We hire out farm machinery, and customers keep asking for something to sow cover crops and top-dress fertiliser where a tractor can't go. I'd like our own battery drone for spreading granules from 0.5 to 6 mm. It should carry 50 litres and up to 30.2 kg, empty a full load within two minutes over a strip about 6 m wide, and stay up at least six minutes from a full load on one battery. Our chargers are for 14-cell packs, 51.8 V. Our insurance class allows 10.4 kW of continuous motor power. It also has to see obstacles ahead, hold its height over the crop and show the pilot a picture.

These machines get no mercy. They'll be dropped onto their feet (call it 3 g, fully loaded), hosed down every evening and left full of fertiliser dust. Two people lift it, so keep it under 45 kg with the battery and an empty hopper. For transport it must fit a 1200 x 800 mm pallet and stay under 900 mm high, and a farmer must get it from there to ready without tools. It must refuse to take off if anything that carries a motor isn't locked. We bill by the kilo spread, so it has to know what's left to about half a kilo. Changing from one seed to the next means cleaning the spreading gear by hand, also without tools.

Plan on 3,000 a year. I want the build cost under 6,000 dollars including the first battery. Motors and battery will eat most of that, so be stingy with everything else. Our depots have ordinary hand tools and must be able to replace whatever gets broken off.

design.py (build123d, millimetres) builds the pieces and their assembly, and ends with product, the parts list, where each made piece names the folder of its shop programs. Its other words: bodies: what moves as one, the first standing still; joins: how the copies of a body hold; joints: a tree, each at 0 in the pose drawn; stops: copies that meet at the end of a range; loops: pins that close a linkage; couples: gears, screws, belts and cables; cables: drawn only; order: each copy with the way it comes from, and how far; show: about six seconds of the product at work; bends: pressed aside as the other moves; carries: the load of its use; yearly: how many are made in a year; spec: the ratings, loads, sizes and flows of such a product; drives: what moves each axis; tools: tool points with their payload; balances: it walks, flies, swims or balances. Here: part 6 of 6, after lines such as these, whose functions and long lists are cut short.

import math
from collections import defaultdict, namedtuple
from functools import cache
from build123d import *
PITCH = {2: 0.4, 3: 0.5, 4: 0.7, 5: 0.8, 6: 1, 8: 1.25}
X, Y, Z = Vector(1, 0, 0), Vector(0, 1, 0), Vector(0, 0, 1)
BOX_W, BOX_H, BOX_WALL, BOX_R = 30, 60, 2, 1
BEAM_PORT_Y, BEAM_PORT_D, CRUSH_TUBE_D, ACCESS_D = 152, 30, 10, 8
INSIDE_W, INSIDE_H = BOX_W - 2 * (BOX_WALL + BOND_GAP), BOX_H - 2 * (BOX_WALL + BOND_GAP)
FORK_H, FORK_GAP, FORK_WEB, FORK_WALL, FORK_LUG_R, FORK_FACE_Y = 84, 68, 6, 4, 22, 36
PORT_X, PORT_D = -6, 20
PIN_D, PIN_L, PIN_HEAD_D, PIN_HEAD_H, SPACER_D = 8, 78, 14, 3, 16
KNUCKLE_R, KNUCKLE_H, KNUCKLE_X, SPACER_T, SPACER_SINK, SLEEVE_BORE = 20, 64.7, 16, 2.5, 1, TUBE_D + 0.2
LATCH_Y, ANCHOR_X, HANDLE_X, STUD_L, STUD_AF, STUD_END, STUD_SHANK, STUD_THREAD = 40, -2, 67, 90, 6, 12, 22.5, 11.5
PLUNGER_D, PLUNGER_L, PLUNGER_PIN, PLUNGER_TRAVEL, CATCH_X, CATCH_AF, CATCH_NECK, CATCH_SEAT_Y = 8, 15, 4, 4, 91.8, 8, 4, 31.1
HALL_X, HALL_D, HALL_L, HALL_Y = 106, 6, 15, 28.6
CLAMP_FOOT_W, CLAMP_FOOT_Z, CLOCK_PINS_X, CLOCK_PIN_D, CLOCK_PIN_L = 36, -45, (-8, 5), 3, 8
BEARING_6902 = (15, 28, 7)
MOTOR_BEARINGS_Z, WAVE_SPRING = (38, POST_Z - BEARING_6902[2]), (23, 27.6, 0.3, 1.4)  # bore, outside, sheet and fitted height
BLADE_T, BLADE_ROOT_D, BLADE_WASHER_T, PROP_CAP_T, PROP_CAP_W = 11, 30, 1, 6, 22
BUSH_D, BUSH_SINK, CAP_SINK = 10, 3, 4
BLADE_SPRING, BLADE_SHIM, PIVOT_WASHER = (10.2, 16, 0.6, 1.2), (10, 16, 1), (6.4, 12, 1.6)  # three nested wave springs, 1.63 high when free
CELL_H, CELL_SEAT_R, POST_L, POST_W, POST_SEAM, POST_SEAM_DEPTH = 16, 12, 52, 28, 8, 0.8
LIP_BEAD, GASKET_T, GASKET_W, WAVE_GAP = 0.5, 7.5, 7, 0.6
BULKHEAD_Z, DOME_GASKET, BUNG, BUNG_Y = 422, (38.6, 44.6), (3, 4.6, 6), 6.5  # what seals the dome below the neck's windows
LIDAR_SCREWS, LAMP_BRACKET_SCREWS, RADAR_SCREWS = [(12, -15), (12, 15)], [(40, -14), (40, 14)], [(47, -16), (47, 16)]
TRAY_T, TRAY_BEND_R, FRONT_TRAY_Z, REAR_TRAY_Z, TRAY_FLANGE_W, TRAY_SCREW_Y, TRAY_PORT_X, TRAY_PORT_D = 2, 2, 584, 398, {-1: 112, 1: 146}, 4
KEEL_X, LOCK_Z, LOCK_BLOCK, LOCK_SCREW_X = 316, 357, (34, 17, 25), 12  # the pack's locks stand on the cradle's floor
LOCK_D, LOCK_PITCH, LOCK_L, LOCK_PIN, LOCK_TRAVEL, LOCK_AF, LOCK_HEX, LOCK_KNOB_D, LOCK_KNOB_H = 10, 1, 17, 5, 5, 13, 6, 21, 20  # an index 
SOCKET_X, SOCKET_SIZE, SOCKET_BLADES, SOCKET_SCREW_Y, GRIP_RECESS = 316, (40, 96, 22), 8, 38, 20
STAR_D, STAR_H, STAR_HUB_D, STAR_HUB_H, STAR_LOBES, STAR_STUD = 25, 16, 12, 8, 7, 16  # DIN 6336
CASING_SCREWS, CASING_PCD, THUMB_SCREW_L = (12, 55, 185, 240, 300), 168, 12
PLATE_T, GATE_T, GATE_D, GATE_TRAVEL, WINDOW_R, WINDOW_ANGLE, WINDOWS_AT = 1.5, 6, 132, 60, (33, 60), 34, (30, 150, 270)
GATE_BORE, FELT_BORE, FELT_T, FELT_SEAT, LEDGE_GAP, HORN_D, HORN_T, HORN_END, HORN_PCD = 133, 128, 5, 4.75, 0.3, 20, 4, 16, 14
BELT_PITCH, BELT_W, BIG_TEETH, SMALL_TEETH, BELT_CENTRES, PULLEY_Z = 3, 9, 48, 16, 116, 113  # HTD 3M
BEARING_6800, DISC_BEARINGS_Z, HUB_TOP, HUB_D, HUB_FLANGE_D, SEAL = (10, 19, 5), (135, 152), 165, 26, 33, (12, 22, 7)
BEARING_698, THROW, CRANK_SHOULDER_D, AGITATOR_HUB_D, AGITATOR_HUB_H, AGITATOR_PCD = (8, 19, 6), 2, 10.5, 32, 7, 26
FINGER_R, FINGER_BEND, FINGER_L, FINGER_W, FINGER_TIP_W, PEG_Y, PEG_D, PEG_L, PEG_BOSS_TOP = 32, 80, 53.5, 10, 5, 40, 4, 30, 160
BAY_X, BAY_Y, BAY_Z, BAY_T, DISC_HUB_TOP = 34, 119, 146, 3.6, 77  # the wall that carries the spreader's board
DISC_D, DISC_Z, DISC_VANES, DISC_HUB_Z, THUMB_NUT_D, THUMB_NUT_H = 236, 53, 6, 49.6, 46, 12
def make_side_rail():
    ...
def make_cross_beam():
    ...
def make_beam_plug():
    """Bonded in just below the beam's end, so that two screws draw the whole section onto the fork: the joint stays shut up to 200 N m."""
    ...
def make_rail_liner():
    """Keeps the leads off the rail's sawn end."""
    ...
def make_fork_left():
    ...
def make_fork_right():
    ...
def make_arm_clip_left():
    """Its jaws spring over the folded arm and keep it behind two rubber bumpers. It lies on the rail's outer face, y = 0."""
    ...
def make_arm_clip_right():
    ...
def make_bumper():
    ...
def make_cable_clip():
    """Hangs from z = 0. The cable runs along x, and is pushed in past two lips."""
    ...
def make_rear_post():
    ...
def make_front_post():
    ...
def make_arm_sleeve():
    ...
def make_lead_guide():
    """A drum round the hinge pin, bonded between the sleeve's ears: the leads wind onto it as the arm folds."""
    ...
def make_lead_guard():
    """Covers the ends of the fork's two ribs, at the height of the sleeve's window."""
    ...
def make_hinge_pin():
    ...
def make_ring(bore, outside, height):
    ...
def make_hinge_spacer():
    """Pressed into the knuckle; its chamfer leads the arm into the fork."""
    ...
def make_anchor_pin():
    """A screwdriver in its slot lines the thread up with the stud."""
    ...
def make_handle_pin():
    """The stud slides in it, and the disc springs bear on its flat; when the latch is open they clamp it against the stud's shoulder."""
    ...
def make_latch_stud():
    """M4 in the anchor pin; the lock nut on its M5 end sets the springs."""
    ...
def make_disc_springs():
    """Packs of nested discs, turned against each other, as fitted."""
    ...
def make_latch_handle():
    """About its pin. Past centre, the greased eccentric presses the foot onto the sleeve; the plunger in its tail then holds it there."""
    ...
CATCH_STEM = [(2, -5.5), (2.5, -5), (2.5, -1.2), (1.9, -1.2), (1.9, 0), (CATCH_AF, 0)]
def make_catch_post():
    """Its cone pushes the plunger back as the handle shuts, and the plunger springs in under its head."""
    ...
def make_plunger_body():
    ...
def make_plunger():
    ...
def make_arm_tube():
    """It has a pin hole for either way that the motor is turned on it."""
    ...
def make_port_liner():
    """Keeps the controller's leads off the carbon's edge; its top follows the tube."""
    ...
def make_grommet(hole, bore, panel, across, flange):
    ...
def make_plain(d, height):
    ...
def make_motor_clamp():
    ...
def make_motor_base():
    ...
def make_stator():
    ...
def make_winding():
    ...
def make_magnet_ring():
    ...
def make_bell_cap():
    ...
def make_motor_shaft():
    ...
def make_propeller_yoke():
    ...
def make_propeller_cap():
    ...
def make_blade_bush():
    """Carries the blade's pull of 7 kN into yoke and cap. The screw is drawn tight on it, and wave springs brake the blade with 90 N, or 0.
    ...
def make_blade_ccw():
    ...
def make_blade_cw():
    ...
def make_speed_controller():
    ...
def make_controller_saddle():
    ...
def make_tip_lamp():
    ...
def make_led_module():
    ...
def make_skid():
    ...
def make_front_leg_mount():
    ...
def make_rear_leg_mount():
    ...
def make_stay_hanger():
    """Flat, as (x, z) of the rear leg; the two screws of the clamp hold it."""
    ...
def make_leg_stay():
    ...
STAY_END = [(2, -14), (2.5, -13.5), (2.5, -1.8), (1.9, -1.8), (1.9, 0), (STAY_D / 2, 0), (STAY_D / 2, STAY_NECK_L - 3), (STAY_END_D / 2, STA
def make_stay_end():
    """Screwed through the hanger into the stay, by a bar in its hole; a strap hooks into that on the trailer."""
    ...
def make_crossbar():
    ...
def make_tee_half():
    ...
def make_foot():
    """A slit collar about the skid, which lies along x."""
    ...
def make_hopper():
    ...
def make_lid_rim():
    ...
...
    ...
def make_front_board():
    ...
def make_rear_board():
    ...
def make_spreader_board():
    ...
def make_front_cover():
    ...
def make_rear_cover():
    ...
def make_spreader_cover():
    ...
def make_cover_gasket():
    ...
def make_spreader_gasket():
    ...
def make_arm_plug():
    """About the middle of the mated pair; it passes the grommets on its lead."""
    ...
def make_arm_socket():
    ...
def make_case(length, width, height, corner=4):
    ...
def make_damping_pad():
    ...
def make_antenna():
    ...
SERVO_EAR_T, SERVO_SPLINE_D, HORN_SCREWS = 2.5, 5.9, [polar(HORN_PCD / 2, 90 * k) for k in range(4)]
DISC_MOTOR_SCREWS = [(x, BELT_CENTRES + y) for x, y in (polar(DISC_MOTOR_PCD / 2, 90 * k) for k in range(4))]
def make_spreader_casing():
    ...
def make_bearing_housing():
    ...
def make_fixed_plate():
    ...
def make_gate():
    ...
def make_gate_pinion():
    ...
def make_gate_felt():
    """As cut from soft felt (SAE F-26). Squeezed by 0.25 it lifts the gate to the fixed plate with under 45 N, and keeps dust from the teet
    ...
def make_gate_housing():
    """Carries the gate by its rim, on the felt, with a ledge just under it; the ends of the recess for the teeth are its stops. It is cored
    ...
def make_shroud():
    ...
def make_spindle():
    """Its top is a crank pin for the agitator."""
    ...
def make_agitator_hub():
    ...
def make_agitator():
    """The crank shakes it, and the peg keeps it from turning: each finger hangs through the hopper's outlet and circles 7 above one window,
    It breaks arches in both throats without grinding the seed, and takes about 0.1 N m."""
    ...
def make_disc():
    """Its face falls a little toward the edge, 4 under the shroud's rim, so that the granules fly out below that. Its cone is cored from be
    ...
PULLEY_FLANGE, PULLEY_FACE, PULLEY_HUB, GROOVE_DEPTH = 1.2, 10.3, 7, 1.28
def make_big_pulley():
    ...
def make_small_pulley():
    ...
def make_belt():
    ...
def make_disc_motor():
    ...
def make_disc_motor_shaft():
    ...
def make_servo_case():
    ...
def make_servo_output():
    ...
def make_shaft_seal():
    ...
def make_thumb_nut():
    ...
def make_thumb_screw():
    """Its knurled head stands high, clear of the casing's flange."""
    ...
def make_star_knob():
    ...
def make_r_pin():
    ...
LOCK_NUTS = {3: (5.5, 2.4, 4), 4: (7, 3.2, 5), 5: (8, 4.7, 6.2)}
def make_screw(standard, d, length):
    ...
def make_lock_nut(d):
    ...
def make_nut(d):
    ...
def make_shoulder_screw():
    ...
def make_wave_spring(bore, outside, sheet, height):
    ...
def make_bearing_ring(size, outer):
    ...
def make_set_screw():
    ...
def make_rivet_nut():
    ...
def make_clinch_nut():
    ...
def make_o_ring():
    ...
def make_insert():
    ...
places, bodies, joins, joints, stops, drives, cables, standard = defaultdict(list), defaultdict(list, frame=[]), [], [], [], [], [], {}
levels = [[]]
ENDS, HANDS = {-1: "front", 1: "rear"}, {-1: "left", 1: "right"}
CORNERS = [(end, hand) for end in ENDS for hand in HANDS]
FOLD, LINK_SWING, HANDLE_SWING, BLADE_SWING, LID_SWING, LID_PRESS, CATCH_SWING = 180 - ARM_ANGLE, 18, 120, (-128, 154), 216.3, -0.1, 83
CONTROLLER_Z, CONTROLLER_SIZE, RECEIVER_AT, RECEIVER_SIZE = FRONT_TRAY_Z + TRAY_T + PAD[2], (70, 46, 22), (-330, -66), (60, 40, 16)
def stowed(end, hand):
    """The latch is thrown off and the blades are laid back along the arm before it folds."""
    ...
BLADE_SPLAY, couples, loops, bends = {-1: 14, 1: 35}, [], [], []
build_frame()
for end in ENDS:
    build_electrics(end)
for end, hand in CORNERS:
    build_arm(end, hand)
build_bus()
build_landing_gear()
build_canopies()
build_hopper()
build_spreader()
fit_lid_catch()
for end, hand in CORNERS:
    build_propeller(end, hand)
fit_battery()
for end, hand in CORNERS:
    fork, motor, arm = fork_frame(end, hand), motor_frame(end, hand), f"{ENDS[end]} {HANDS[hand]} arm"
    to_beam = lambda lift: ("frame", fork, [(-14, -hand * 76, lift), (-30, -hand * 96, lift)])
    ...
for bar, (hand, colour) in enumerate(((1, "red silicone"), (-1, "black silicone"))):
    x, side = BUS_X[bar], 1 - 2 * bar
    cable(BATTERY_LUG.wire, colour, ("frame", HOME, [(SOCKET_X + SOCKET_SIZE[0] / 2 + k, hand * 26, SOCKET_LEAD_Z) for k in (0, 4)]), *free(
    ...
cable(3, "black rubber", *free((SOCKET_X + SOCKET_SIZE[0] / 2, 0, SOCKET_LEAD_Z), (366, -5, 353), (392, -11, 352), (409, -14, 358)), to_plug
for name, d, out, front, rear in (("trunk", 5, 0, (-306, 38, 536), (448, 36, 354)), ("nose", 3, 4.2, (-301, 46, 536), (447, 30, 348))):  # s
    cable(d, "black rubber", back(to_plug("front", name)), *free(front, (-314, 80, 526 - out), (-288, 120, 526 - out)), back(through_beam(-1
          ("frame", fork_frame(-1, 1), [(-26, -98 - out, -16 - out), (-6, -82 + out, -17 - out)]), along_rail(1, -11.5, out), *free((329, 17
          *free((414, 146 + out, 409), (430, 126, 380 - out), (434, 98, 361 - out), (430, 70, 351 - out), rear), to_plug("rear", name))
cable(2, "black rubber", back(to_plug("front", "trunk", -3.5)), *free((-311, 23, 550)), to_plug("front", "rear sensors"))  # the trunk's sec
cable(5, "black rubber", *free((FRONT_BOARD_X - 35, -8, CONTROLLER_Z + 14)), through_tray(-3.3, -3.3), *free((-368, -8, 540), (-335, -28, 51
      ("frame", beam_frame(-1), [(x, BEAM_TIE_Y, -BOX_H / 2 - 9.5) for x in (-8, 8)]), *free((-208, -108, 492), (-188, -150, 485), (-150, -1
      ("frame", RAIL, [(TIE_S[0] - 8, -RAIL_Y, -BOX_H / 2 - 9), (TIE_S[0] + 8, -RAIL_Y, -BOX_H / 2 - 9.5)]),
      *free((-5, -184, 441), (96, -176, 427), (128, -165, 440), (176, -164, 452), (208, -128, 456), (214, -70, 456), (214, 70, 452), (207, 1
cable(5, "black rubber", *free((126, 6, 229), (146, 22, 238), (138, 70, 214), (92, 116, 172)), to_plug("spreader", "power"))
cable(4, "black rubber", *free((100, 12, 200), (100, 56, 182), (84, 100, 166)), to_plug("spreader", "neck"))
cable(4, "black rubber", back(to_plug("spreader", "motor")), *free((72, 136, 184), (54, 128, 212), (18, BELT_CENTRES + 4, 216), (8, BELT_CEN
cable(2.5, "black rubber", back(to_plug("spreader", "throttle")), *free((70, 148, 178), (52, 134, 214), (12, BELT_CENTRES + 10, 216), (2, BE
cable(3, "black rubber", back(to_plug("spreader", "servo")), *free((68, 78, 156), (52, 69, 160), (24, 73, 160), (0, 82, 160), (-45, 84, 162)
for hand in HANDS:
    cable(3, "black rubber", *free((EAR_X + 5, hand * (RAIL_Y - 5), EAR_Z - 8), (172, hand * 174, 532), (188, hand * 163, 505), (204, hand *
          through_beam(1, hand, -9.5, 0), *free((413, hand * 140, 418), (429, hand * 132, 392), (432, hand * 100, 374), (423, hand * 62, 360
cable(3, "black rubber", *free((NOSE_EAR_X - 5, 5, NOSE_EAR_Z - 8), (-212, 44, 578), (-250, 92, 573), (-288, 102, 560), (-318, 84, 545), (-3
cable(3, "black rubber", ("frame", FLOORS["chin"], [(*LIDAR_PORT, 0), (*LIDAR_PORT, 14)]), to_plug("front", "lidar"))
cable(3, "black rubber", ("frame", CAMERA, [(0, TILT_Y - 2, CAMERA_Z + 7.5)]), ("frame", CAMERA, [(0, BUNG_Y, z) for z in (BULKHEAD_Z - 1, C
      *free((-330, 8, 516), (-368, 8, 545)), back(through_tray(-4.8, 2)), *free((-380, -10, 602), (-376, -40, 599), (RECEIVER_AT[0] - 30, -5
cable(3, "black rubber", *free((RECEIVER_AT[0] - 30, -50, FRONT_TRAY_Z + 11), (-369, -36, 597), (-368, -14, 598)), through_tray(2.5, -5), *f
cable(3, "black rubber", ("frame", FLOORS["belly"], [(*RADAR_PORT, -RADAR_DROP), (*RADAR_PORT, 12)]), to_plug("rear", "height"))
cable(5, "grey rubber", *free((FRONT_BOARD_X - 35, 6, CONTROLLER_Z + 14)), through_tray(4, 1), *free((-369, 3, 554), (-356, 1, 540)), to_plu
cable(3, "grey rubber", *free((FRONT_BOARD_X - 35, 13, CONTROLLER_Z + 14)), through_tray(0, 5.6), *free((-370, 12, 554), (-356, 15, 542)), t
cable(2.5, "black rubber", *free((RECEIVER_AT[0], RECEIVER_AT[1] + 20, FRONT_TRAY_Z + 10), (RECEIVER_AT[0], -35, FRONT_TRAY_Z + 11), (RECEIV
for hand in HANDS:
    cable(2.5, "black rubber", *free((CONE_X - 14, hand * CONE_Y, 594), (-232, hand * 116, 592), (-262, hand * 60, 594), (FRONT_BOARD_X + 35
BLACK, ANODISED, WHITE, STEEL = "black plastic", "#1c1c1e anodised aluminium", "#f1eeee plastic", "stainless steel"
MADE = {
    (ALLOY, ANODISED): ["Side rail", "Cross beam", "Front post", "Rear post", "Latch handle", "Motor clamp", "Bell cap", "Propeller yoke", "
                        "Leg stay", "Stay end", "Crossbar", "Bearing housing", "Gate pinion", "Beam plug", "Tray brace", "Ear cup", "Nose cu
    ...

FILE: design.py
def thread(d, start, end, male=False, pitch=None):
    return {"male": male, "d": d, "pitch": pitch or PITCH[d], "from": list(start), "to": list(end)}


def unit(name, material, finish, grams, *threads):
    return {"bought": name, "material": material, "finish": finish, "grams": grams, **({"threads": list(threads)} if threads else {})}


MOTOR = "frameless outrunner motor 111 x 18, 95 rpm/V, 51.8 V, 2600 W"
BLADE = "folding propeller blade 43 x 14 inch, carbon-filled nylon"
PACK = "lithium battery pack 14S 51.8 V 30 Ah with fuse, protection, thermistor and data link"
DISC_MOTOR = "sealed brushless motor 42 x 62 with driver and pulse input, 51.8 V 120 W, 3300 rpm"
GATE_SERVO = "sealed digital servo 40 x 20, 270 deg, 3.2 N m, 24 V, with metal disc horn"
GIMBAL = "full HD Ethernet camera on a tilt motor, 12 V 3 W"
PLUNGER = "index plunger M8x1, pin 4, travel 4, no rest position"
PACK_LOCK = "index plunger M10x1, pin 5, travel 5, with rest position"
ARM_PLUG = "shrouded 5.5 mm bullet plug and socket, keyed by pole, 80 A steady, 150 A for 10 s"
BOUGHT = {
    "Arm tube": unit("carbon fibre tube 50 x 2 x 658, drilled", "carbon fibre", "#232326 plastic", 305),
    "Stator": unit(MOTOR, "electrical steel", "grey steel", 480), "Winding": unit(MOTOR, "copper", "copper", 255), "Magnet ring": unit(MOTOR, "steel and magnets", "#26262a paint", 245),
    "Blade CCW": unit(BLADE + ", anticlockwise", "PA6-GF30", BLACK, 150), "Blade CW": unit(BLADE + ", clockwise", "PA6-GF30", BLACK, 150),
    "Blade washer": unit("PTFE washer 10.2 x 24 x 1", "PTFE", BLACK, 1),
    "Speed controller": unit("potted brushless speed controller 51.8 V, 60 A steady, 150 A peak, PWM and CAN", "aluminium", ANODISED, 360),
    "LED module": unit("LED navigation lamp module 12 V 2 W", "aluminium", "white plastic", 12),
    "O-ring": {"bought": "ORING 42x2"}, "Bumper": {"bought": "FOOT 10x5"}, "Magnet": {"bought": "MAGNET 6x3"}, "Standoff": {"bought": "STANDOFF M3x8"}, "Nut M5": {"bought": "ISO4032 M5"},
    "Insert M4": {"bought": "INSERT M4x8"},
    "Clinch nut": {"bought": "CLINCH M4"}, "Set screw": {"bought": "ISO4026 M3x3"}, "Washer M4": {"bought": "ISO7089 M4", "finish": STEEL},
    "Rivet nut": unit("blind rivet nut M3, flat head, sheet 0.5-2, steel", "zinc steel", "zinc steel", 0.9, thread(3, (0, 0, -4.5), (0, 0, -8.2))),
    "Washer M5": {"bought": "ISO7089 M5", "finish": STEEL}, "Disc washer": {"bought": "ISO7089 M8", "finish": STEEL}, "Agitator pin": {"bought": "ISO2338 4x30", "finish": STEEL},
    "Clock pin": {"bought": "ISO2338 3x8", "finish": STEEL}, "Nut M6": {"bought": "ISO4032 M6"}, "Washer M6": {"bought": "ISO7089 M6", "finish": STEEL},
    "Wave washer M10": unit("three nested wave spring washers 10 x 16 x 0.2, for 10 mm shaft, 30 N each, 90 N as fitted", "stainless spring steel 301", STEEL, 0.56),
    "Blade shim": unit("shim ring 10 x 16 x 1, stainless, DIN 988", "stainless steel", STEEL, 0.96),
    "Spring washer M6": unit("spring lock washer M6, DIN 127 B, 6.1 x 11.8 x 1.6", "zinc steel", "zinc steel", 0.86),
    "Wave washer M3": unit("light wave spring 3.2 x 7 x 0.15, 1.6 high when free, 12 N at 0.6", "stainless spring steel 301", STEEL, 0.04),
    "Wave spring": unit("wave spring washer for bearing 6001, 27.6 x 23 x 0.3, 40 N", "spring steel", "bright steel", 0.43),
    "Disc springs": unit("stack of 12 stainless disc springs DIN 2093 A10, nested in threes, 900 N as fitted", "stainless spring steel 301", STEEL, 2.7),
    "Plunger body": unit(PLUNGER, "stainless steel", STEEL, 6, thread(PLUNGER_D, (0, 0, -1), (0, 0, -PLUNGER_L), True, 1)), "Plunger": unit(PLUNGER, "stainless pin with a PA6 knob", BLACK, 6),
    "Shoulder screw": unit("shoulder screw 8 x 10, M6, ISO 7379", "stainless steel", STEEL, 11.1, thread(6, (0, 0, -2.6), (0, 0, -11), True)),
    "Shaft washer": unit("large washer DIN 9021 M6", "stainless steel", STEEL, 2.8),
    **{f"Bearing {size} {ring}": {"bought": f"BEARING {size}"} for size in (6902, 6800, 698) for ring in ("inner", "outer")},
    "Crush tube": unit("spacer sleeve 5.3 x 10 x 25.8", "aluminium", "aluminium", 3.9),
    "Motor spacer": unit("spacer sleeve 15.1 x 18.5 x 16", "stainless steel", STEEL, 11.3), "Disc spacer": unit("spacer sleeve 10.1 x 18 x 36", "aluminium", "aluminium", 17),
    "Fork grommet": unit("rubber grommet for a 20 mm hole, 20 x 16, 6 mm panel", "rubber EPDM", "black rubber", 2),
    "Beam grommet": unit("rubber grommet for a 30 mm hole, 30 x 24, 2 mm panel", "rubber EPDM", "black rubber", 4.2),
    "Tray grommet": unit("rubber grommet for a 20 mm hole, 20 x 15, 2 mm panel", "rubber EPDM", "black rubber", 2),
    "Lead bung": unit("ribbed single-wire seal for a 3 mm lead in a 4.6 mm hole", "silicone", "black rubber", 0.1),
    "Pack lock": unit(PACK_LOCK, "stainless steel", "blackened steel", 10, thread(LOCK_D, (0, 0, -1), (0, 0, -LOCK_L), True, 1)), "Pack lock pin": unit(PACK_LOCK, "stainless pin with a PA6 knob", BLACK, 10),
    "Arm switch": unit("sealed Hall switch 6 x 15, 12 V", "brass", "nickel", 2),
    "Load cell": unit("sealed tension and compression load cell 50 kg, M6, with CAN amplifier, 12 V", "stainless steel", "blackened steel", 26,
                      thread(6, (0, 0, 0), (0, 0, -10), True), thread(6, (0, 0, CELL_H), (0, 0, CELL_H - 12))),
    "Level sensor": unit("hopper level sensor 12 V with the spreader's plug", "PA6", BLACK, 25),
    "Lidar": unit("obstacle lidar 12 V 4 W", "aluminium", BLACK, 60, *[thread(3, (*at, 0), (*at, -7)) for at in LIDAR_SCREWS]),
    "Height sensor": unit("height lidar 12 V 2 W", "aluminium", BLACK, 55, *[thread(3, (*at, -RADAR_DROP), (*at, -RADAR_DROP - 10)) for at in RADAR_SCREWS]),
    "Tilt motor": unit(GIMBAL, "aluminium", BLACK, 6, *[thread(2, (x, TILT_Y, 0), (x, TILT_Y - 3.5, 0)) for x in (-3.5, 3.5)]), "Camera": unit(GIMBAL, "ABS", BLACK, 9),
    "Flight controller": unit("flight controller with barometer, dual RTK receiver, two CAN ports and four PWM outputs, IP67, 5 V 4 W", "aluminium", "dark grey paint", 110),
    "Receiver": unit("radio link 2.4 GHz for control, telemetry and HD video, with antennas, IP67, 12 V 5 W", "aluminium", BLACK, 70),
    "Antenna": unit("helical satellite antenna 28 x 74, 5 V", "ABS", BLACK, 24, thread(5, (0, 0, 0), (0, 0, 10))),
    "Battery": unit(PACK, "lithium cells in a PC case", "#cfcccc plastic", 10180), "Battery handle": unit(PACK, "PA6", BLACK, 20),
    "Battery socket": unit("sealed battery socket, IP67 when mated, with 8 blades and signal pins, 300 A steady, 600 A for 10 s", "PA6-GF30", BLACK, 175, *[thread(4, (0, y, 0), (0, y, 10)) for y in (-SOCKET_SCREW_Y, SOCKET_SCREW_Y)]),
    "Motor lug": unit("flag ring terminal M5, 6 mm2", "copper", "tin", 4), "Battery lug": unit("flag ring terminal M6, 35 mm2", "copper", "tin", 11),
    "Feed lug": unit("flag ring terminal M5, 0.3 to 1.5 mm2", "copper", "tin", 1.3),
    **{fuse: unit(f"sealed in-line fuse holder with fuse {amps} A, 125 V DC", "brass in PA6", BLACK, 6) for fuse, amps in zip(FEEDS, (8, 1, 3))},
    "Arm plug": unit(ARM_PLUG, "gilt brass in PA6", "#d8a020 plastic", 3), "Arm socket": unit(ARM_PLUG, "gilt brass in PA6", "#d8a020 plastic", 3),
    "Disc motor": unit(DISC_MOTOR, "aluminium", BLACK, 385, *[thread(3, (x, y - BELT_CENTRES, 0), (x, y - BELT_CENTRES, 6)) for x, y in DISC_MOTOR_SCREWS]),
    "Disc motor shaft": unit(DISC_MOTOR, "steel", STEEL, 6.5),
    "Big pulley": unit("timing pulley HTD 3M, 48 teeth, 9 mm belt, no flanges, bore 10 with two flats", "aluminium", "aluminium", 52),
    "Small pulley": unit("timing pulley HTD 3M, 16 teeth, 9 mm belt, bore 5", "aluminium", "aluminium", 6.6, *[thread(3, way * 2.5 + Z * PULLEY_HUB / 2, way * 6 + Z * PULLEY_HUB / 2) for way in (X, Y)]),
    "Belt": unit("timing belt HTD 3M, 9 wide, 330 long", "rubber", "black rubber", 8),
    "Gate servo": unit(GATE_SERVO, "PA6-GF30", BLACK, 64), "Gate servo output": unit(GATE_SERVO, "aluminium", "aluminium", 3.4, *[thread(3, (*at, HORN_END), (*at, HORN_END - HORN_T)) for at in HORN_SCREWS]),
    "Shaft seal": unit("rotary shaft seal 12 x 22 x 7", "rubber NBR", "black rubber", 4),
    "Bearing spacer": unit("spacer sleeve 10.1 x 12.8 x 12", "stainless steel", STEEL, 4.6),
    "Thumb nut": unit("thumb nut M8, 46 across", "PA6", BLACK, 22, thread(8, (0, 0, 0), (0, 0, THUMB_NUT_H))),
    "R-pin": unit("R-clip 1.6 mm, DIN 11024", "stainless spring steel 301", STEEL, 1.5),
    "Thumb screw": unit("knurled thumb screw M4x12, DIN 464", "stainless steel", STEEL, 9, thread(4, (0, 0, 0), (0, 0, -THUMB_SCREW_L), True)),
    "Star knob": unit("star knob 25 with M5 x 16 stud, DIN 6336", "PA6 on a steel stud", BLACK, 9, thread(5, (0, 0, 0), (0, 0, -STAR_STUD), True)),
    **{f"Lock nut M{d}": {"bought": f"ISO10511 M{d}", "finish": STEEL} for d in LOCK_NUTS},
    **{name: {"bought": size, "finish": STEEL} for name, size in standard.items()},
}
pieces = {name: {"folder": name.lower().replace(" ", "_"), "material": material, "finish": finish} for (material, finish), names in MADE.items() for name in names}
for name in ("R-pin", "Wave washer M10", "Fork grommet", "Beam grommet", "Tray grommet", "Wave spring", "Wave washer M3"):
    BOUGHT[name]["flexible"] = True
BOUGHT["Cap screw M5x45"]["finish"] = BOUGHT["Cap screw M5x50"]["finish"] = "blackened steel"
pieces["Side rail"]["finish"] = "#3c3b41 anodised aluminium"
pieces["Latch stud"]["threads"] = [thread(4, (0, 0, 0), (0, 0, STUD_END - 2), True), thread(5, (0, 0, STUD_L), (0, 0, STUD_L - STUD_THREAD + 0.5), True)]
pieces["Anchor pin"]["threads"] = [thread(4, (-PIN_D / 2, 0, 0), (PIN_D / 2, 0, 0))]
pieces["Catch post"]["threads"] = [thread(5, (0, 0, CATCH_STEM[0][1]), (0, 0, CATCH_STEM[2][1]), True)]
pieces["Stay end"]["threads"] = [thread(5, (0, 0, STAY_END[0][1]), (0, 0, STAY_END[2][1]), True)]
pieces["Lock block"]["threads"] = [thread(LOCK_D, (0, 0, 0), (0, 0, -LOCK_BLOCK[1]), pitch=1)]
pieces["Arm sleeve"]["threads"] = [thread(5, (CATCH_X, CATCH_SEAT_Y, 0), (CATCH_X, SLEEVE_BORE / 2, 0))]

NAMES = [f"{ENDS[end]} {HANDS[hand]}" for end, hand in CORNERS]
STOWED = {joint: value for end, hand in CORNERS for joint, value in stowed(end, hand).items()}
TUCKED = {f"{name} {part}": STOWED[f"{name} {part}"] + turn for name in NAMES for part, turn in zip(("rotor", "blade a", "blade b"), (-40 if "front" in name else -25, 56, 56))}
SHOW = [
    {"move": {"lid": LID_PRESS}, "seconds": 0.1}, {"move": {"lid catch": CATCH_SWING / 2}, "seconds": 0.2}, {"move": {"lid": LID_SWING}, "seconds": 0.6}, {"move": {"lid": LID_PRESS}, "seconds": 0.5},
    {"move": {"lid catch": 0, "camera tilt": 90}, "seconds": 0.3},
    {"move": {**{f"{name} rotor": 1080 for name in NAMES}, "disc": 720, "gate": GATE_TRAVEL, "camera tilt": 0, "lid": 0}, "seconds": 1.1, "steady": True},
    {"move": {**{f"{name} rotor": 2160 for name in NAMES}, "disc": 1440, "gate": 0, "camera tilt": -60}, "seconds": 1.1, "steady": True},
    {"move": {f"{name} catch": PLUNGER_TRAVEL for name in NAMES}, "seconds": 0.15},
    {"move": {joint: value + 2160 * ("rotor" in joint) for joint, value in STOWED.items() if "rotor" in joint or "latch" in joint}, "seconds": 0.5},
    {"move": {joint: value for joint, value in STOWED.items() if "blade" in joint or "link" in joint}, "seconds": 0.7},
    {"move": {f"{name} arm": FOLD for name in NAMES}, "seconds": 1.2},
    {"move": {joint: value + 2160 * ("rotor" in joint) for joint, value in TUCKED.items()}, "seconds": 0.5},
]

if __name__ == "__main__":
    assembly = Compound(children=[
        *[place * make_side_rail() for place in places["Side rail"]],  # Side rail
        *[place * make_arm_plug() for place in places["Arm plug"]],  # Arm plug
        *[place * make_arm_socket() for place in places["Arm socket"]],  # Arm socket
        *[place * make_ring(5.3, CRUSH_TUBE_D, INSIDE_W) for place in places["Crush tube"]],  # Crush tube
        *[place * make_rail_liner() for place in places["Rail liner"]],  # Rail liner
        *[place * make_fork_left() for place in places["Fork left"]],  # Fork left
        *[place * make_screw("ISO4762", 5, 45) for place in places["Cap screw M5x45"]],  # Cap screw M5x45
        *[place * make_screw("ISO4762", 5, 50) for place in places["Cap screw M5x50"]],  # Cap screw M5x50
        *[place * make_ring(5.3, 10, 1) for place in places["Washer M5"]],  # Washer M5
        *[place * make_lock_nut(5) for place in places["Lock nut M5"]],  # Lock nut M5
        *[place * make_cross_beam() for place in places["Cross beam"]],  # Cross beam
        *[place * make_beam_plug() for place in places["Beam plug"]],  # Beam plug
        *[place * make_grommet(BEAM_PORT_D, 24, BOX_WALL, 36, 2.2) for place in places["Beam grommet"]],  # Beam grommet
        *[place * make_fork_right() for place in places["Fork right"]],  # Fork right
        *[place * make_battery_cradle() for place in places["Battery cradle"]],  # Battery cradle
        *[place * make_battery_guide() for place in places["Battery guide"]],  # Battery guide
        *[place * make_screw("TAPPING", 4.2, 13) for place in places["Tapping screw 4.2x13"]],  # Tapping screw 4.2x13
        *[place * make_battery_socket() for place in places["Battery socket"]],  # Battery socket
        *[place * make_screw("ISO4762", 4, 10) for place in places["Cap screw M4x10"]],  # Cap screw M4x10
        *[place * make_screw("ISO4762", 5, 70) for place in places["Cap screw M5x70"]],  # Cap screw M5x70
        *[place * make_grommet(PORT_D, 16, FORK_WEB, 24, 2) for place in places["Fork grommet"]],  # Fork grommet
        *[place * make_plain(HALL_D, HALL_L) for place in places["Arm switch"]],  # Arm switch
        *[place * make_anchor_pin() for place in places["Anchor pin"]],  # Anchor pin
        *[place * make_rivet_nut() for place in places["Rivet nut"]],  # Rivet nut
        *[place * make_arm_clip_left() for place in places["Arm clip left"]],  # Arm clip left
        *[place * make_screw("ISO7380", 3, 12) for place in places["Button screw M3x12"]],  # Button screw M3x12
        *[place * make_bumper() for place in places["Bumper"]],  # Bumper
        *[place * make_arm_clip_right() for place in places["Arm clip right"]],  # Arm clip right
        *[place * make_cable_clip() for place in places["Cable clip"]],  # Cable clip
        *[place * make_wing_rest() for place in places["Wing rest"]],  # Wing rest
        *[place * make_front_post() for place in places["Front post"]],  # Front post
        *[place * make_load_cell() for place in places["Load cell"]],  # Load cell
        *[place * make_rear_post() for place in places["Rear post"]],  # Rear post
        *[place * make_front_tray() for place in places["Front tray"]],  # Front tray
        *[place * make_ring(3, 4.2, 8) for place in places["Standoff"]],  # Standoff
        *[place * make_clinch_nut() for place in places["Clinch nut"]],  # Clinch nut
        *[place * make_cover_gasket() for place in places["Cover gasket"]],  # Cover gasket
        *[place * make_front_board() for place in places["Front board"]],  # Front board
        *[place * make_front_cover() for place in places["Front cover"]],  # Front cover
        *[place * make_screw("ISO7380", 3, 16) for place in places["Button screw M3x16"]],  # Button screw M3x16
        *[place * make_tray_brace() for place in places["Tray brace"]],  # Tray brace
        *[place * make_grommet(TRAY_PORT_D, 15, TRAY_T, 24, 1.6) for place in places["Tray grommet"]],  # Tray grommet
        *[place * make_damping_pad() for place in places["Damping pad"]],  # Damping pad
        *[place * make_case(*CONTROLLER_SIZE) for place in places["Flight controller"]],  # Flight controller
        *[place * make_case(*RECEIVER_SIZE) for place in places["Receiver"]],  # Receiver
        *[place * make_antenna() for place in places["Antenna"]],  # Antenna
        *[place * make_screw("ISO7380", 5, 10) for place in places["Button screw M5x10"]],  # Button screw M5x10
        *[place * make_screw("ISO7380", 4, 12) for place in places["Button screw M4x12"]],  # Button screw M4x12
        *[place * make_lock_nut(4) for place in places["Lock nut M4"]],  # Lock nut M4
        *[place * make_rear_tray() for place in places["Rear tray"]],  # Rear tray
        *[place * make_rear_board() for place in places["Rear board"]],  # Rear board
        *[place * make_rear_cover() for place in places["Rear cover"]],  # Rear cover
        *[place * make_bus_carrier() for place in places["Bus carrier"]],  # Bus carrier
        *[place * make_screw("ISO7380", 4, 6) for place in places["Button screw M4x6"]],  # Button screw M4x6
        *[place * make_screw("ISO7380", 4, 8) for place in places["Button screw M4x8"]],  # Button screw M4x8
        *[place * make_bus_bar() for place in places["Bus bar"]],  # Bus bar
        *[place * make_lug(MOTOR_LUG) for place in places["Motor lug"]],  # Motor lug
        *[place * make_lug(BATTERY_LUG) for place in places["Battery lug"]],  # Battery lug
        *[place * make_lug(FEED_LUG) for place in places["Feed lug"]],  # Feed lug
        *[place * make_screw("ISO7380", 5, 8) for place in places["Button screw M5x8"]],  # Button screw M5x8
        *[place * make_ring(6.1, 11.8, 1.6) for place in places["Spring washer M6"]],  # Spring washer M6
        *[place * make_screw("ISO4762", 6, 16) for place in places["Cap screw M6x16"]],  # Cap screw M6x16
        *[place * make_nut(6) for place in places["Nut M6"]],  # Nut M6
        *[place * make_bus_seal() for place in places["Bus seal"]],  # Bus seal
        *[place * make_bus_lid() for place in places["Bus lid"]],  # Bus lid
        *[place * make_screw("TAPPING", 2.9, 13) for place in places["Tapping screw 2.9x13"]],  # Tapping screw 2.9x13
        *[place * make_fuse_holder("Spreader fuse") for place in places["Spreader fuse"]],  # Spreader fuse
        *[place * make_fuse_holder("Flight fuse") for place in places["Flight fuse"]],  # Flight fuse
        *[place * make_fuse_holder("Feed fuse") for place in places["Feed fuse"]],  # Feed fuse
        *[place * make_lead_guard() for place in places["Lead guard"]],  # Lead guard
        *[place * make_lead_guide() for place in places["Lead guide"]],  # Lead guide
        *[place * make_arm_sleeve() for place in places["Arm sleeve"]],  # Arm sleeve
        *[place * make_plain(6, 3) for place in places["Magnet"]],  # Magnet
        *[place * make_arm_tube() for place in places["Arm tube"]],  # Arm tube
        *[place * make_screw("ISO4762", 4, 65) for place in places["Cap screw M4x65"]],  # Cap screw M4x65
        *[place * make_port_liner() for place in places["Port liner"]],  # Port liner
        *[place * make_motor_clamp() for place in places["Motor clamp"]],  # Motor clamp
        *[place * make_plain(CLOCK_PIN_D, CLOCK_PIN_L) for place in places["Clock pin"]],  # Clock pin
        *[place * make_screw("ISO7380", 4, 20) for place in places["Button screw M4x20"]],  # Button screw M4x20
        *[place * make_speed_controller() for place in places["Speed controller"]],  # Speed controller
        *[place * make_controller_saddle() for place in places["Controller saddle"]],  # Controller saddle
        *[place * make_screw("TAPPING", 3.5, 19) for place in places["Tapping screw 3.5x19"]],  # Tapping screw 3.5x19
        *[place * make_tip_lamp() for place in places["Tip lamp"]],  # Tip lamp
        *[place * make_led_module() for place in places["LED module"]],  # LED module
        *[place * make_o_ring() for place in places["O-ring"]],  # O-ring
        *[place * make_screw("ISO7380", 3, 10) for place in places["Button screw M3x10"]],  # Button screw M3x10
        *[place * make_motor_base() for place in places["Motor base"]],  # Motor base
        *[place * make_bearing_ring(BEARING_6902, True) for place in places["Bearing 6902 outer"]],  # Bearing 6902 outer
        *[place * make_bearing_ring(BEARING_6902, False) for place in places["Bearing 6902 inner"]],  # Bearing 6902 inner
        *[place * make_ring(15.1, 18.5, MOTOR_BEARINGS_Z[1] - MOTOR_BEARINGS_Z[0] - BEARING_6902[2]) for place in places["Motor spacer"]],  # Motor spacer
        *[place * make_wave_spring(*WAVE_SPRING) for place in places["Wave spring"]],  # Wave spring
        *[place * make_stator() for place in places["Stator"]],  # Stator
        *[place * make_winding() for place in places["Winding"]],  # Winding
        *[place * make_bell_cap() for place in places["Bell cap"]],  # Bell cap
        *[place * make_magnet_ring() for place in places["Magnet ring"]],  # Magnet ring
        *[place * make_motor_shaft() for place in places["Motor shaft"]],  # Motor shaft
        *[place * make_ring(6.4, 18, 1.6) for place in places["Shaft washer"]],  # Shaft washer
        *[place * make_screw("ISO7380", 6, 12) for place in places["Button screw M6x12"]],  # Button screw M6x12
        *[place * make_screw("ISO4762", 4, 14) for place in places["Cap screw M4x14"]],  # Cap screw M4x14
        *[place * make_hinge_spacer() for place in places["Hinge spacer"]],  # Hinge spacer
        *[place * make_hinge_pin() for place in places["Hinge pin"]],  # Hinge pin
        *[place * make_latch_stud() for place in places["Latch stud"]],  # Latch stud
        *[place * make_latch_handle() for place in places["Latch handle"]],  # Latch handle
        *[place * make_handle_pin() for place in places["Handle pin"]],  # Handle pin
        *[place * make_disc_springs() for place in places["Disc springs"]],  # Disc springs
        *[place * make_catch_post() for place in places["Catch post"]],  # Catch post
        *[place * make_plunger_body() for place in places["Plunger body"]],  # Plunger body
        *[place * make_plunger() for place in places["Plunger"]],  # Plunger
        *[place * make_skid() for place in places["Skid"]],  # Skid
        *[place * make_foot() for place in places["Foot"]],  # Foot
        *[place * make_front_leg_mount() for place in places["Front leg mount"]],  # Front leg mount
        *[place * make_screw("ISO7380", 4, 40) for place in places["Button screw M4x40"]],  # Button screw M4x40
        *[place * make_rear_leg_mount() for place in places["Rear leg mount"]],  # Rear leg mount
        *[place * make_tee_half() for place in places["Tee half"]],  # Tee half
        *[place * make_crossbar() for place in places["Crossbar"]],  # Crossbar
        *[place * make_screw("ISO4762", 4, 25) for place in places["Cap screw M4x25"]],  # Cap screw M4x25
        *[place * make_screw("ISO4762", 4, 35) for place in places["Cap screw M4x35"]],  # Cap screw M4x35
        *[place * make_leg_stay() for place in places["Leg stay"]],  # Leg stay
        *[place * make_stay_hanger() for place in places["Stay hanger"]],  # Stay hanger
        *[place * make_stay_end() for place in places["Stay end"]],  # Stay end
        *[place * make_front_chin() for place in places["Front chin"]],  # Front chin
        *[place * make_lidar() for place in places["Lidar"]],  # Lidar
        *[place * make_screw("ISO7380", 3, 8) for place in places["Button screw M3x8"]],  # Button screw M3x8
        *[place * make_lamp_bracket() for place in places["Lamp bracket"]],  # Lamp bracket
        *[place * make_screw("TAPPING", 2.9, 9.5) for place in places["Tapping screw 2.9x9.5"]],  # Tapping screw 2.9x9.5
        *[place * make_camera_bracket() for place in places["Camera bracket"]],  # Camera bracket
        *[place * make_camera_plate() for place in places["Camera plate"]],  # Camera plate
        *[place * make_ring(*BUNG) for place in places["Lead bung"]],  # Lead bung
        *[place * make_dome_gasket() for place in places["Dome gasket"]],  # Dome gasket
        *[place * make_tilt_motor() for place in places["Tilt motor"]],  # Tilt motor
        *[place * make_camera() for place in places["Camera"]],  # Camera
        *[place * make_screw("ISO4762", 2, 6) for place in places["Cap screw M2x6"]],  # Cap screw M2x6
        *[place * make_camera_dome() for place in places["Camera dome"]],  # Camera dome
        *[place * make_screw("TAPPING", 2.2, 16) for place in places["Tapping screw 2.2x16"]],  # Tapping screw 2.2x16
        *[place * make_front_hood() for place in places["Front hood"]],  # Front hood
        *[place * make_rear_belly() for place in places["Rear belly"]],  # Rear belly
        *[place * make_radar_bracket() for place in places["Radar bracket"]],  # Radar bracket
        *[place * make_height_sensor() for place in places["Height sensor"]],  # Height sensor
        *[place * make_screw("ISO7380", 3, 35) for place in places["Button screw M3x35"]],  # Button screw M3x35
        *[place * make_rear_hood() for place in places["Rear hood"]],  # Rear hood
        *[place * make_hopper() for place in places["Hopper"]],  # Hopper
        *[place * make_nose_cup() for place in places["Nose cup"]],  # Nose cup
        *[place * make_ear_cup() for place in places["Ear cup"]],  # Ear cup
        *[place * make_level_sensor() for place in places["Level sensor"]],  # Level sensor
        *[place * make_lid_rim() for place in places["Lid rim"]],  # Lid rim
        *[place * make_screw("ISO7380", 4, 16) for place in places["Button screw M4x16"]],  # Button screw M4x16
        *[place * make_ring(4.3, 9, 0.8) for place in places["Washer M4"]],  # Washer M4
        *[place * make_screw("ISO7380", 4, 10) for place in places["Button screw M4x10"]],  # Button screw M4x10
        *[place * make_lid() for place in places["Lid"]],  # Lid
        *[place * make_lid_gasket() for place in places["Lid gasket"]],  # Lid gasket
        *[place * make_shoulder_screw() for place in places["Shoulder screw"]],  # Shoulder screw
        *[place * make_spreader_casing() for place in places["Spreader casing"]],  # Spreader casing
        *[place * make_bearing_housing() for place in places["Bearing housing"]],  # Bearing housing
        *[place * make_bearing_ring(BEARING_6800, True) for place in places["Bearing 6800 outer"]],  # Bearing 6800 outer
        *[place * make_bearing_ring(BEARING_6800, False) for place in places["Bearing 6800 inner"]],  # Bearing 6800 inner
        *[place * make_ring(10.1, 12.8, 12) for place in places["Bearing spacer"]],  # Bearing spacer
        *[place * make_shaft_seal() for place in places["Shaft seal"]],  # Shaft seal
        *[place * make_spindle() for place in places["Spindle"]],  # Spindle
        *[place * make_plain(PEG_D, PEG_L) for place in places["Agitator pin"]],  # Agitator pin
        *[place * make_agitator_hub() for place in places["Agitator hub"]],  # Agitator hub
        *[place * make_bearing_ring(BEARING_698, True) for place in places["Bearing 698 outer"]],  # Bearing 698 outer
        *[place * make_bearing_ring(BEARING_698, False) for place in places["Bearing 698 inner"]],  # Bearing 698 inner

        *[place * make_agitator() for place in places["Agitator"]],  # Agitator
        *[place * make_disc_motor() for place in places["Disc motor"]],  # Disc motor
        *[place * make_disc_motor_shaft() for place in places["Disc motor shaft"]],  # Disc motor shaft
        *[place * make_small_pulley() for place in places["Small pulley"]],  # Small pulley
        *[place * make_set_screw() for place in places["Set screw"]],  # Set screw
        *[place * make_big_pulley() for place in places["Big pulley"]],  # Big pulley
        *[place * make_belt() for place in places["Belt"]],  # Belt
        *[place * make_ring(10.1, 18, PULLEY_Z - DISC_HUB_TOP) for place in places["Disc spacer"]],  # Disc spacer
        *[place * make_servo_case() for place in places["Gate servo"]],  # Gate servo
        *[place * make_servo_output() for place in places["Gate servo output"]],  # Gate servo output
        *[place * make_screw("TAPPING", 3.5, 9.5) for place in places["Tapping screw 3.5x9.5"]],  # Tapping screw 3.5x9.5
        *[place * make_fixed_plate() for place in places["Fixed plate"]],  # Fixed plate
        *[place * make_gate_pinion() for place in places["Gate pinion"]],  # Gate pinion
        *[place * make_gate_housing() for place in places["Gate housing"]],  # Gate housing
        *[place * make_shroud() for place in places["Shroud"]],  # Shroud
        *[place * make_lock_nut(3) for place in places["Lock nut M3"]],  # Lock nut M3
        *[place * make_gate_felt() for place in places["Gate felt"]],  # Gate felt
        *[place * make_gate() for place in places["Gate"]],  # Gate
        *[place * make_thumb_screw() for place in places["Thumb screw"]],  # Thumb screw
        *[place * make_disc() for place in places["Disc"]],  # Disc
        *[place * make_ring(8.4, 16, 1.6) for place in places["Disc washer"]],  # Disc washer
        *[place * make_thumb_nut() for place in places["Thumb nut"]],  # Thumb nut
        *[place * make_r_pin() for place in places["R-pin"]],  # R-pin
        *[place * make_nut(5) for place in places["Nut M5"]],  # Nut M5
        *[place * make_insert() for place in places["Insert M4"]],  # Insert M4
        *[place * make_spreader_gasket() for place in places["Spreader gasket"]],  # Spreader gasket
        *[place * make_spreader_board() for place in places["Spreader board"]],  # Spreader board
        *[place * make_spreader_cover() for place in places["Spreader cover"]],  # Spreader cover
        *[place * make_screw("TAPPING", 2.9, 19) for place in places["Tapping screw 2.9x19"]],  # Tapping screw 2.9x19
        *[place * make_star_knob() for place in places["Star knob"]],  # Star knob
        *[place * make_lid_catch() for place in places["Lid catch"]],  # Lid catch
        *[place * make_wave_spring(3.2, 7, 0.15, WAVE_GAP) for place in places["Wave washer M3"]],  # Wave washer M3
        *[place * make_propeller_yoke() for place in places["Propeller yoke"]],  # Propeller yoke
        *[place * make_blade_bush() for place in places["Blade bush"]],  # Blade bush
        *[place * make_ring(BUSH_D + 0.2, 24, BLADE_WASHER_T) for place in places["Blade washer"]],  # Blade washer
        *[place * make_blade_cw() for place in places["Blade CW"]],  # Blade CW
        *[place * make_ring(*BLADE_SHIM) for place in places["Blade shim"]],  # Blade shim
        *[place * make_wave_spring(*BLADE_SPRING) for place in places["Wave washer M10"]],  # Wave washer M10
        *[place * make_propeller_cap() for place in places["Propeller cap"]],  # Propeller cap
        *[place * make_ring(*PIVOT_WASHER) for place in places["Washer M6"]],  # Washer M6
        *[place * make_screw("ISO7380", 6, 35) for place in places["Button screw M6x35"]],  # Button screw M6x35
        *[place * make_blade_ccw() for place in places["Blade CCW"]],  # Blade CCW
        *[place * make_battery() for place in places["Battery"]],  # Battery
        *[place * make_battery_handle() for place in places["Battery handle"]],  # Battery handle
        *[place * make_lock_block() for place in places["Lock block"]],  # Lock block
        *[place * make_pack_lock() for place in places["Pack lock"]],  # Pack lock
        *[place * make_pack_lock_pin() for place in places["Pack lock pin"]],  # Pack lock pin
    ])

product = {
    "name": "Granule-spreading quadcopter, 50 litres",
    "yearly": 3000,
    "pieces": {**pieces, **BOUGHT},
    "bodies": dict(bodies),
    "joins": joins,
    "joints": joints,
    "stops": stops,
    "bends": bends,
    "couples": couples,
    "loops": loops,
    "drives": drives,
    "tools": [{"on": "Hopper-1", "at": [20, 0, 450], "payload_kg": 30.2}],
    "balances": True,
    "cables": cables,
    "order": levels[0],
    "show": SHOW,
    "carries": [{"on": ["Hopper-1"], "newtons": 300}],
    "spec": {"grams": 40300, "size": [None, None, 774], "volts": 51.8, "watts": 10400},
}
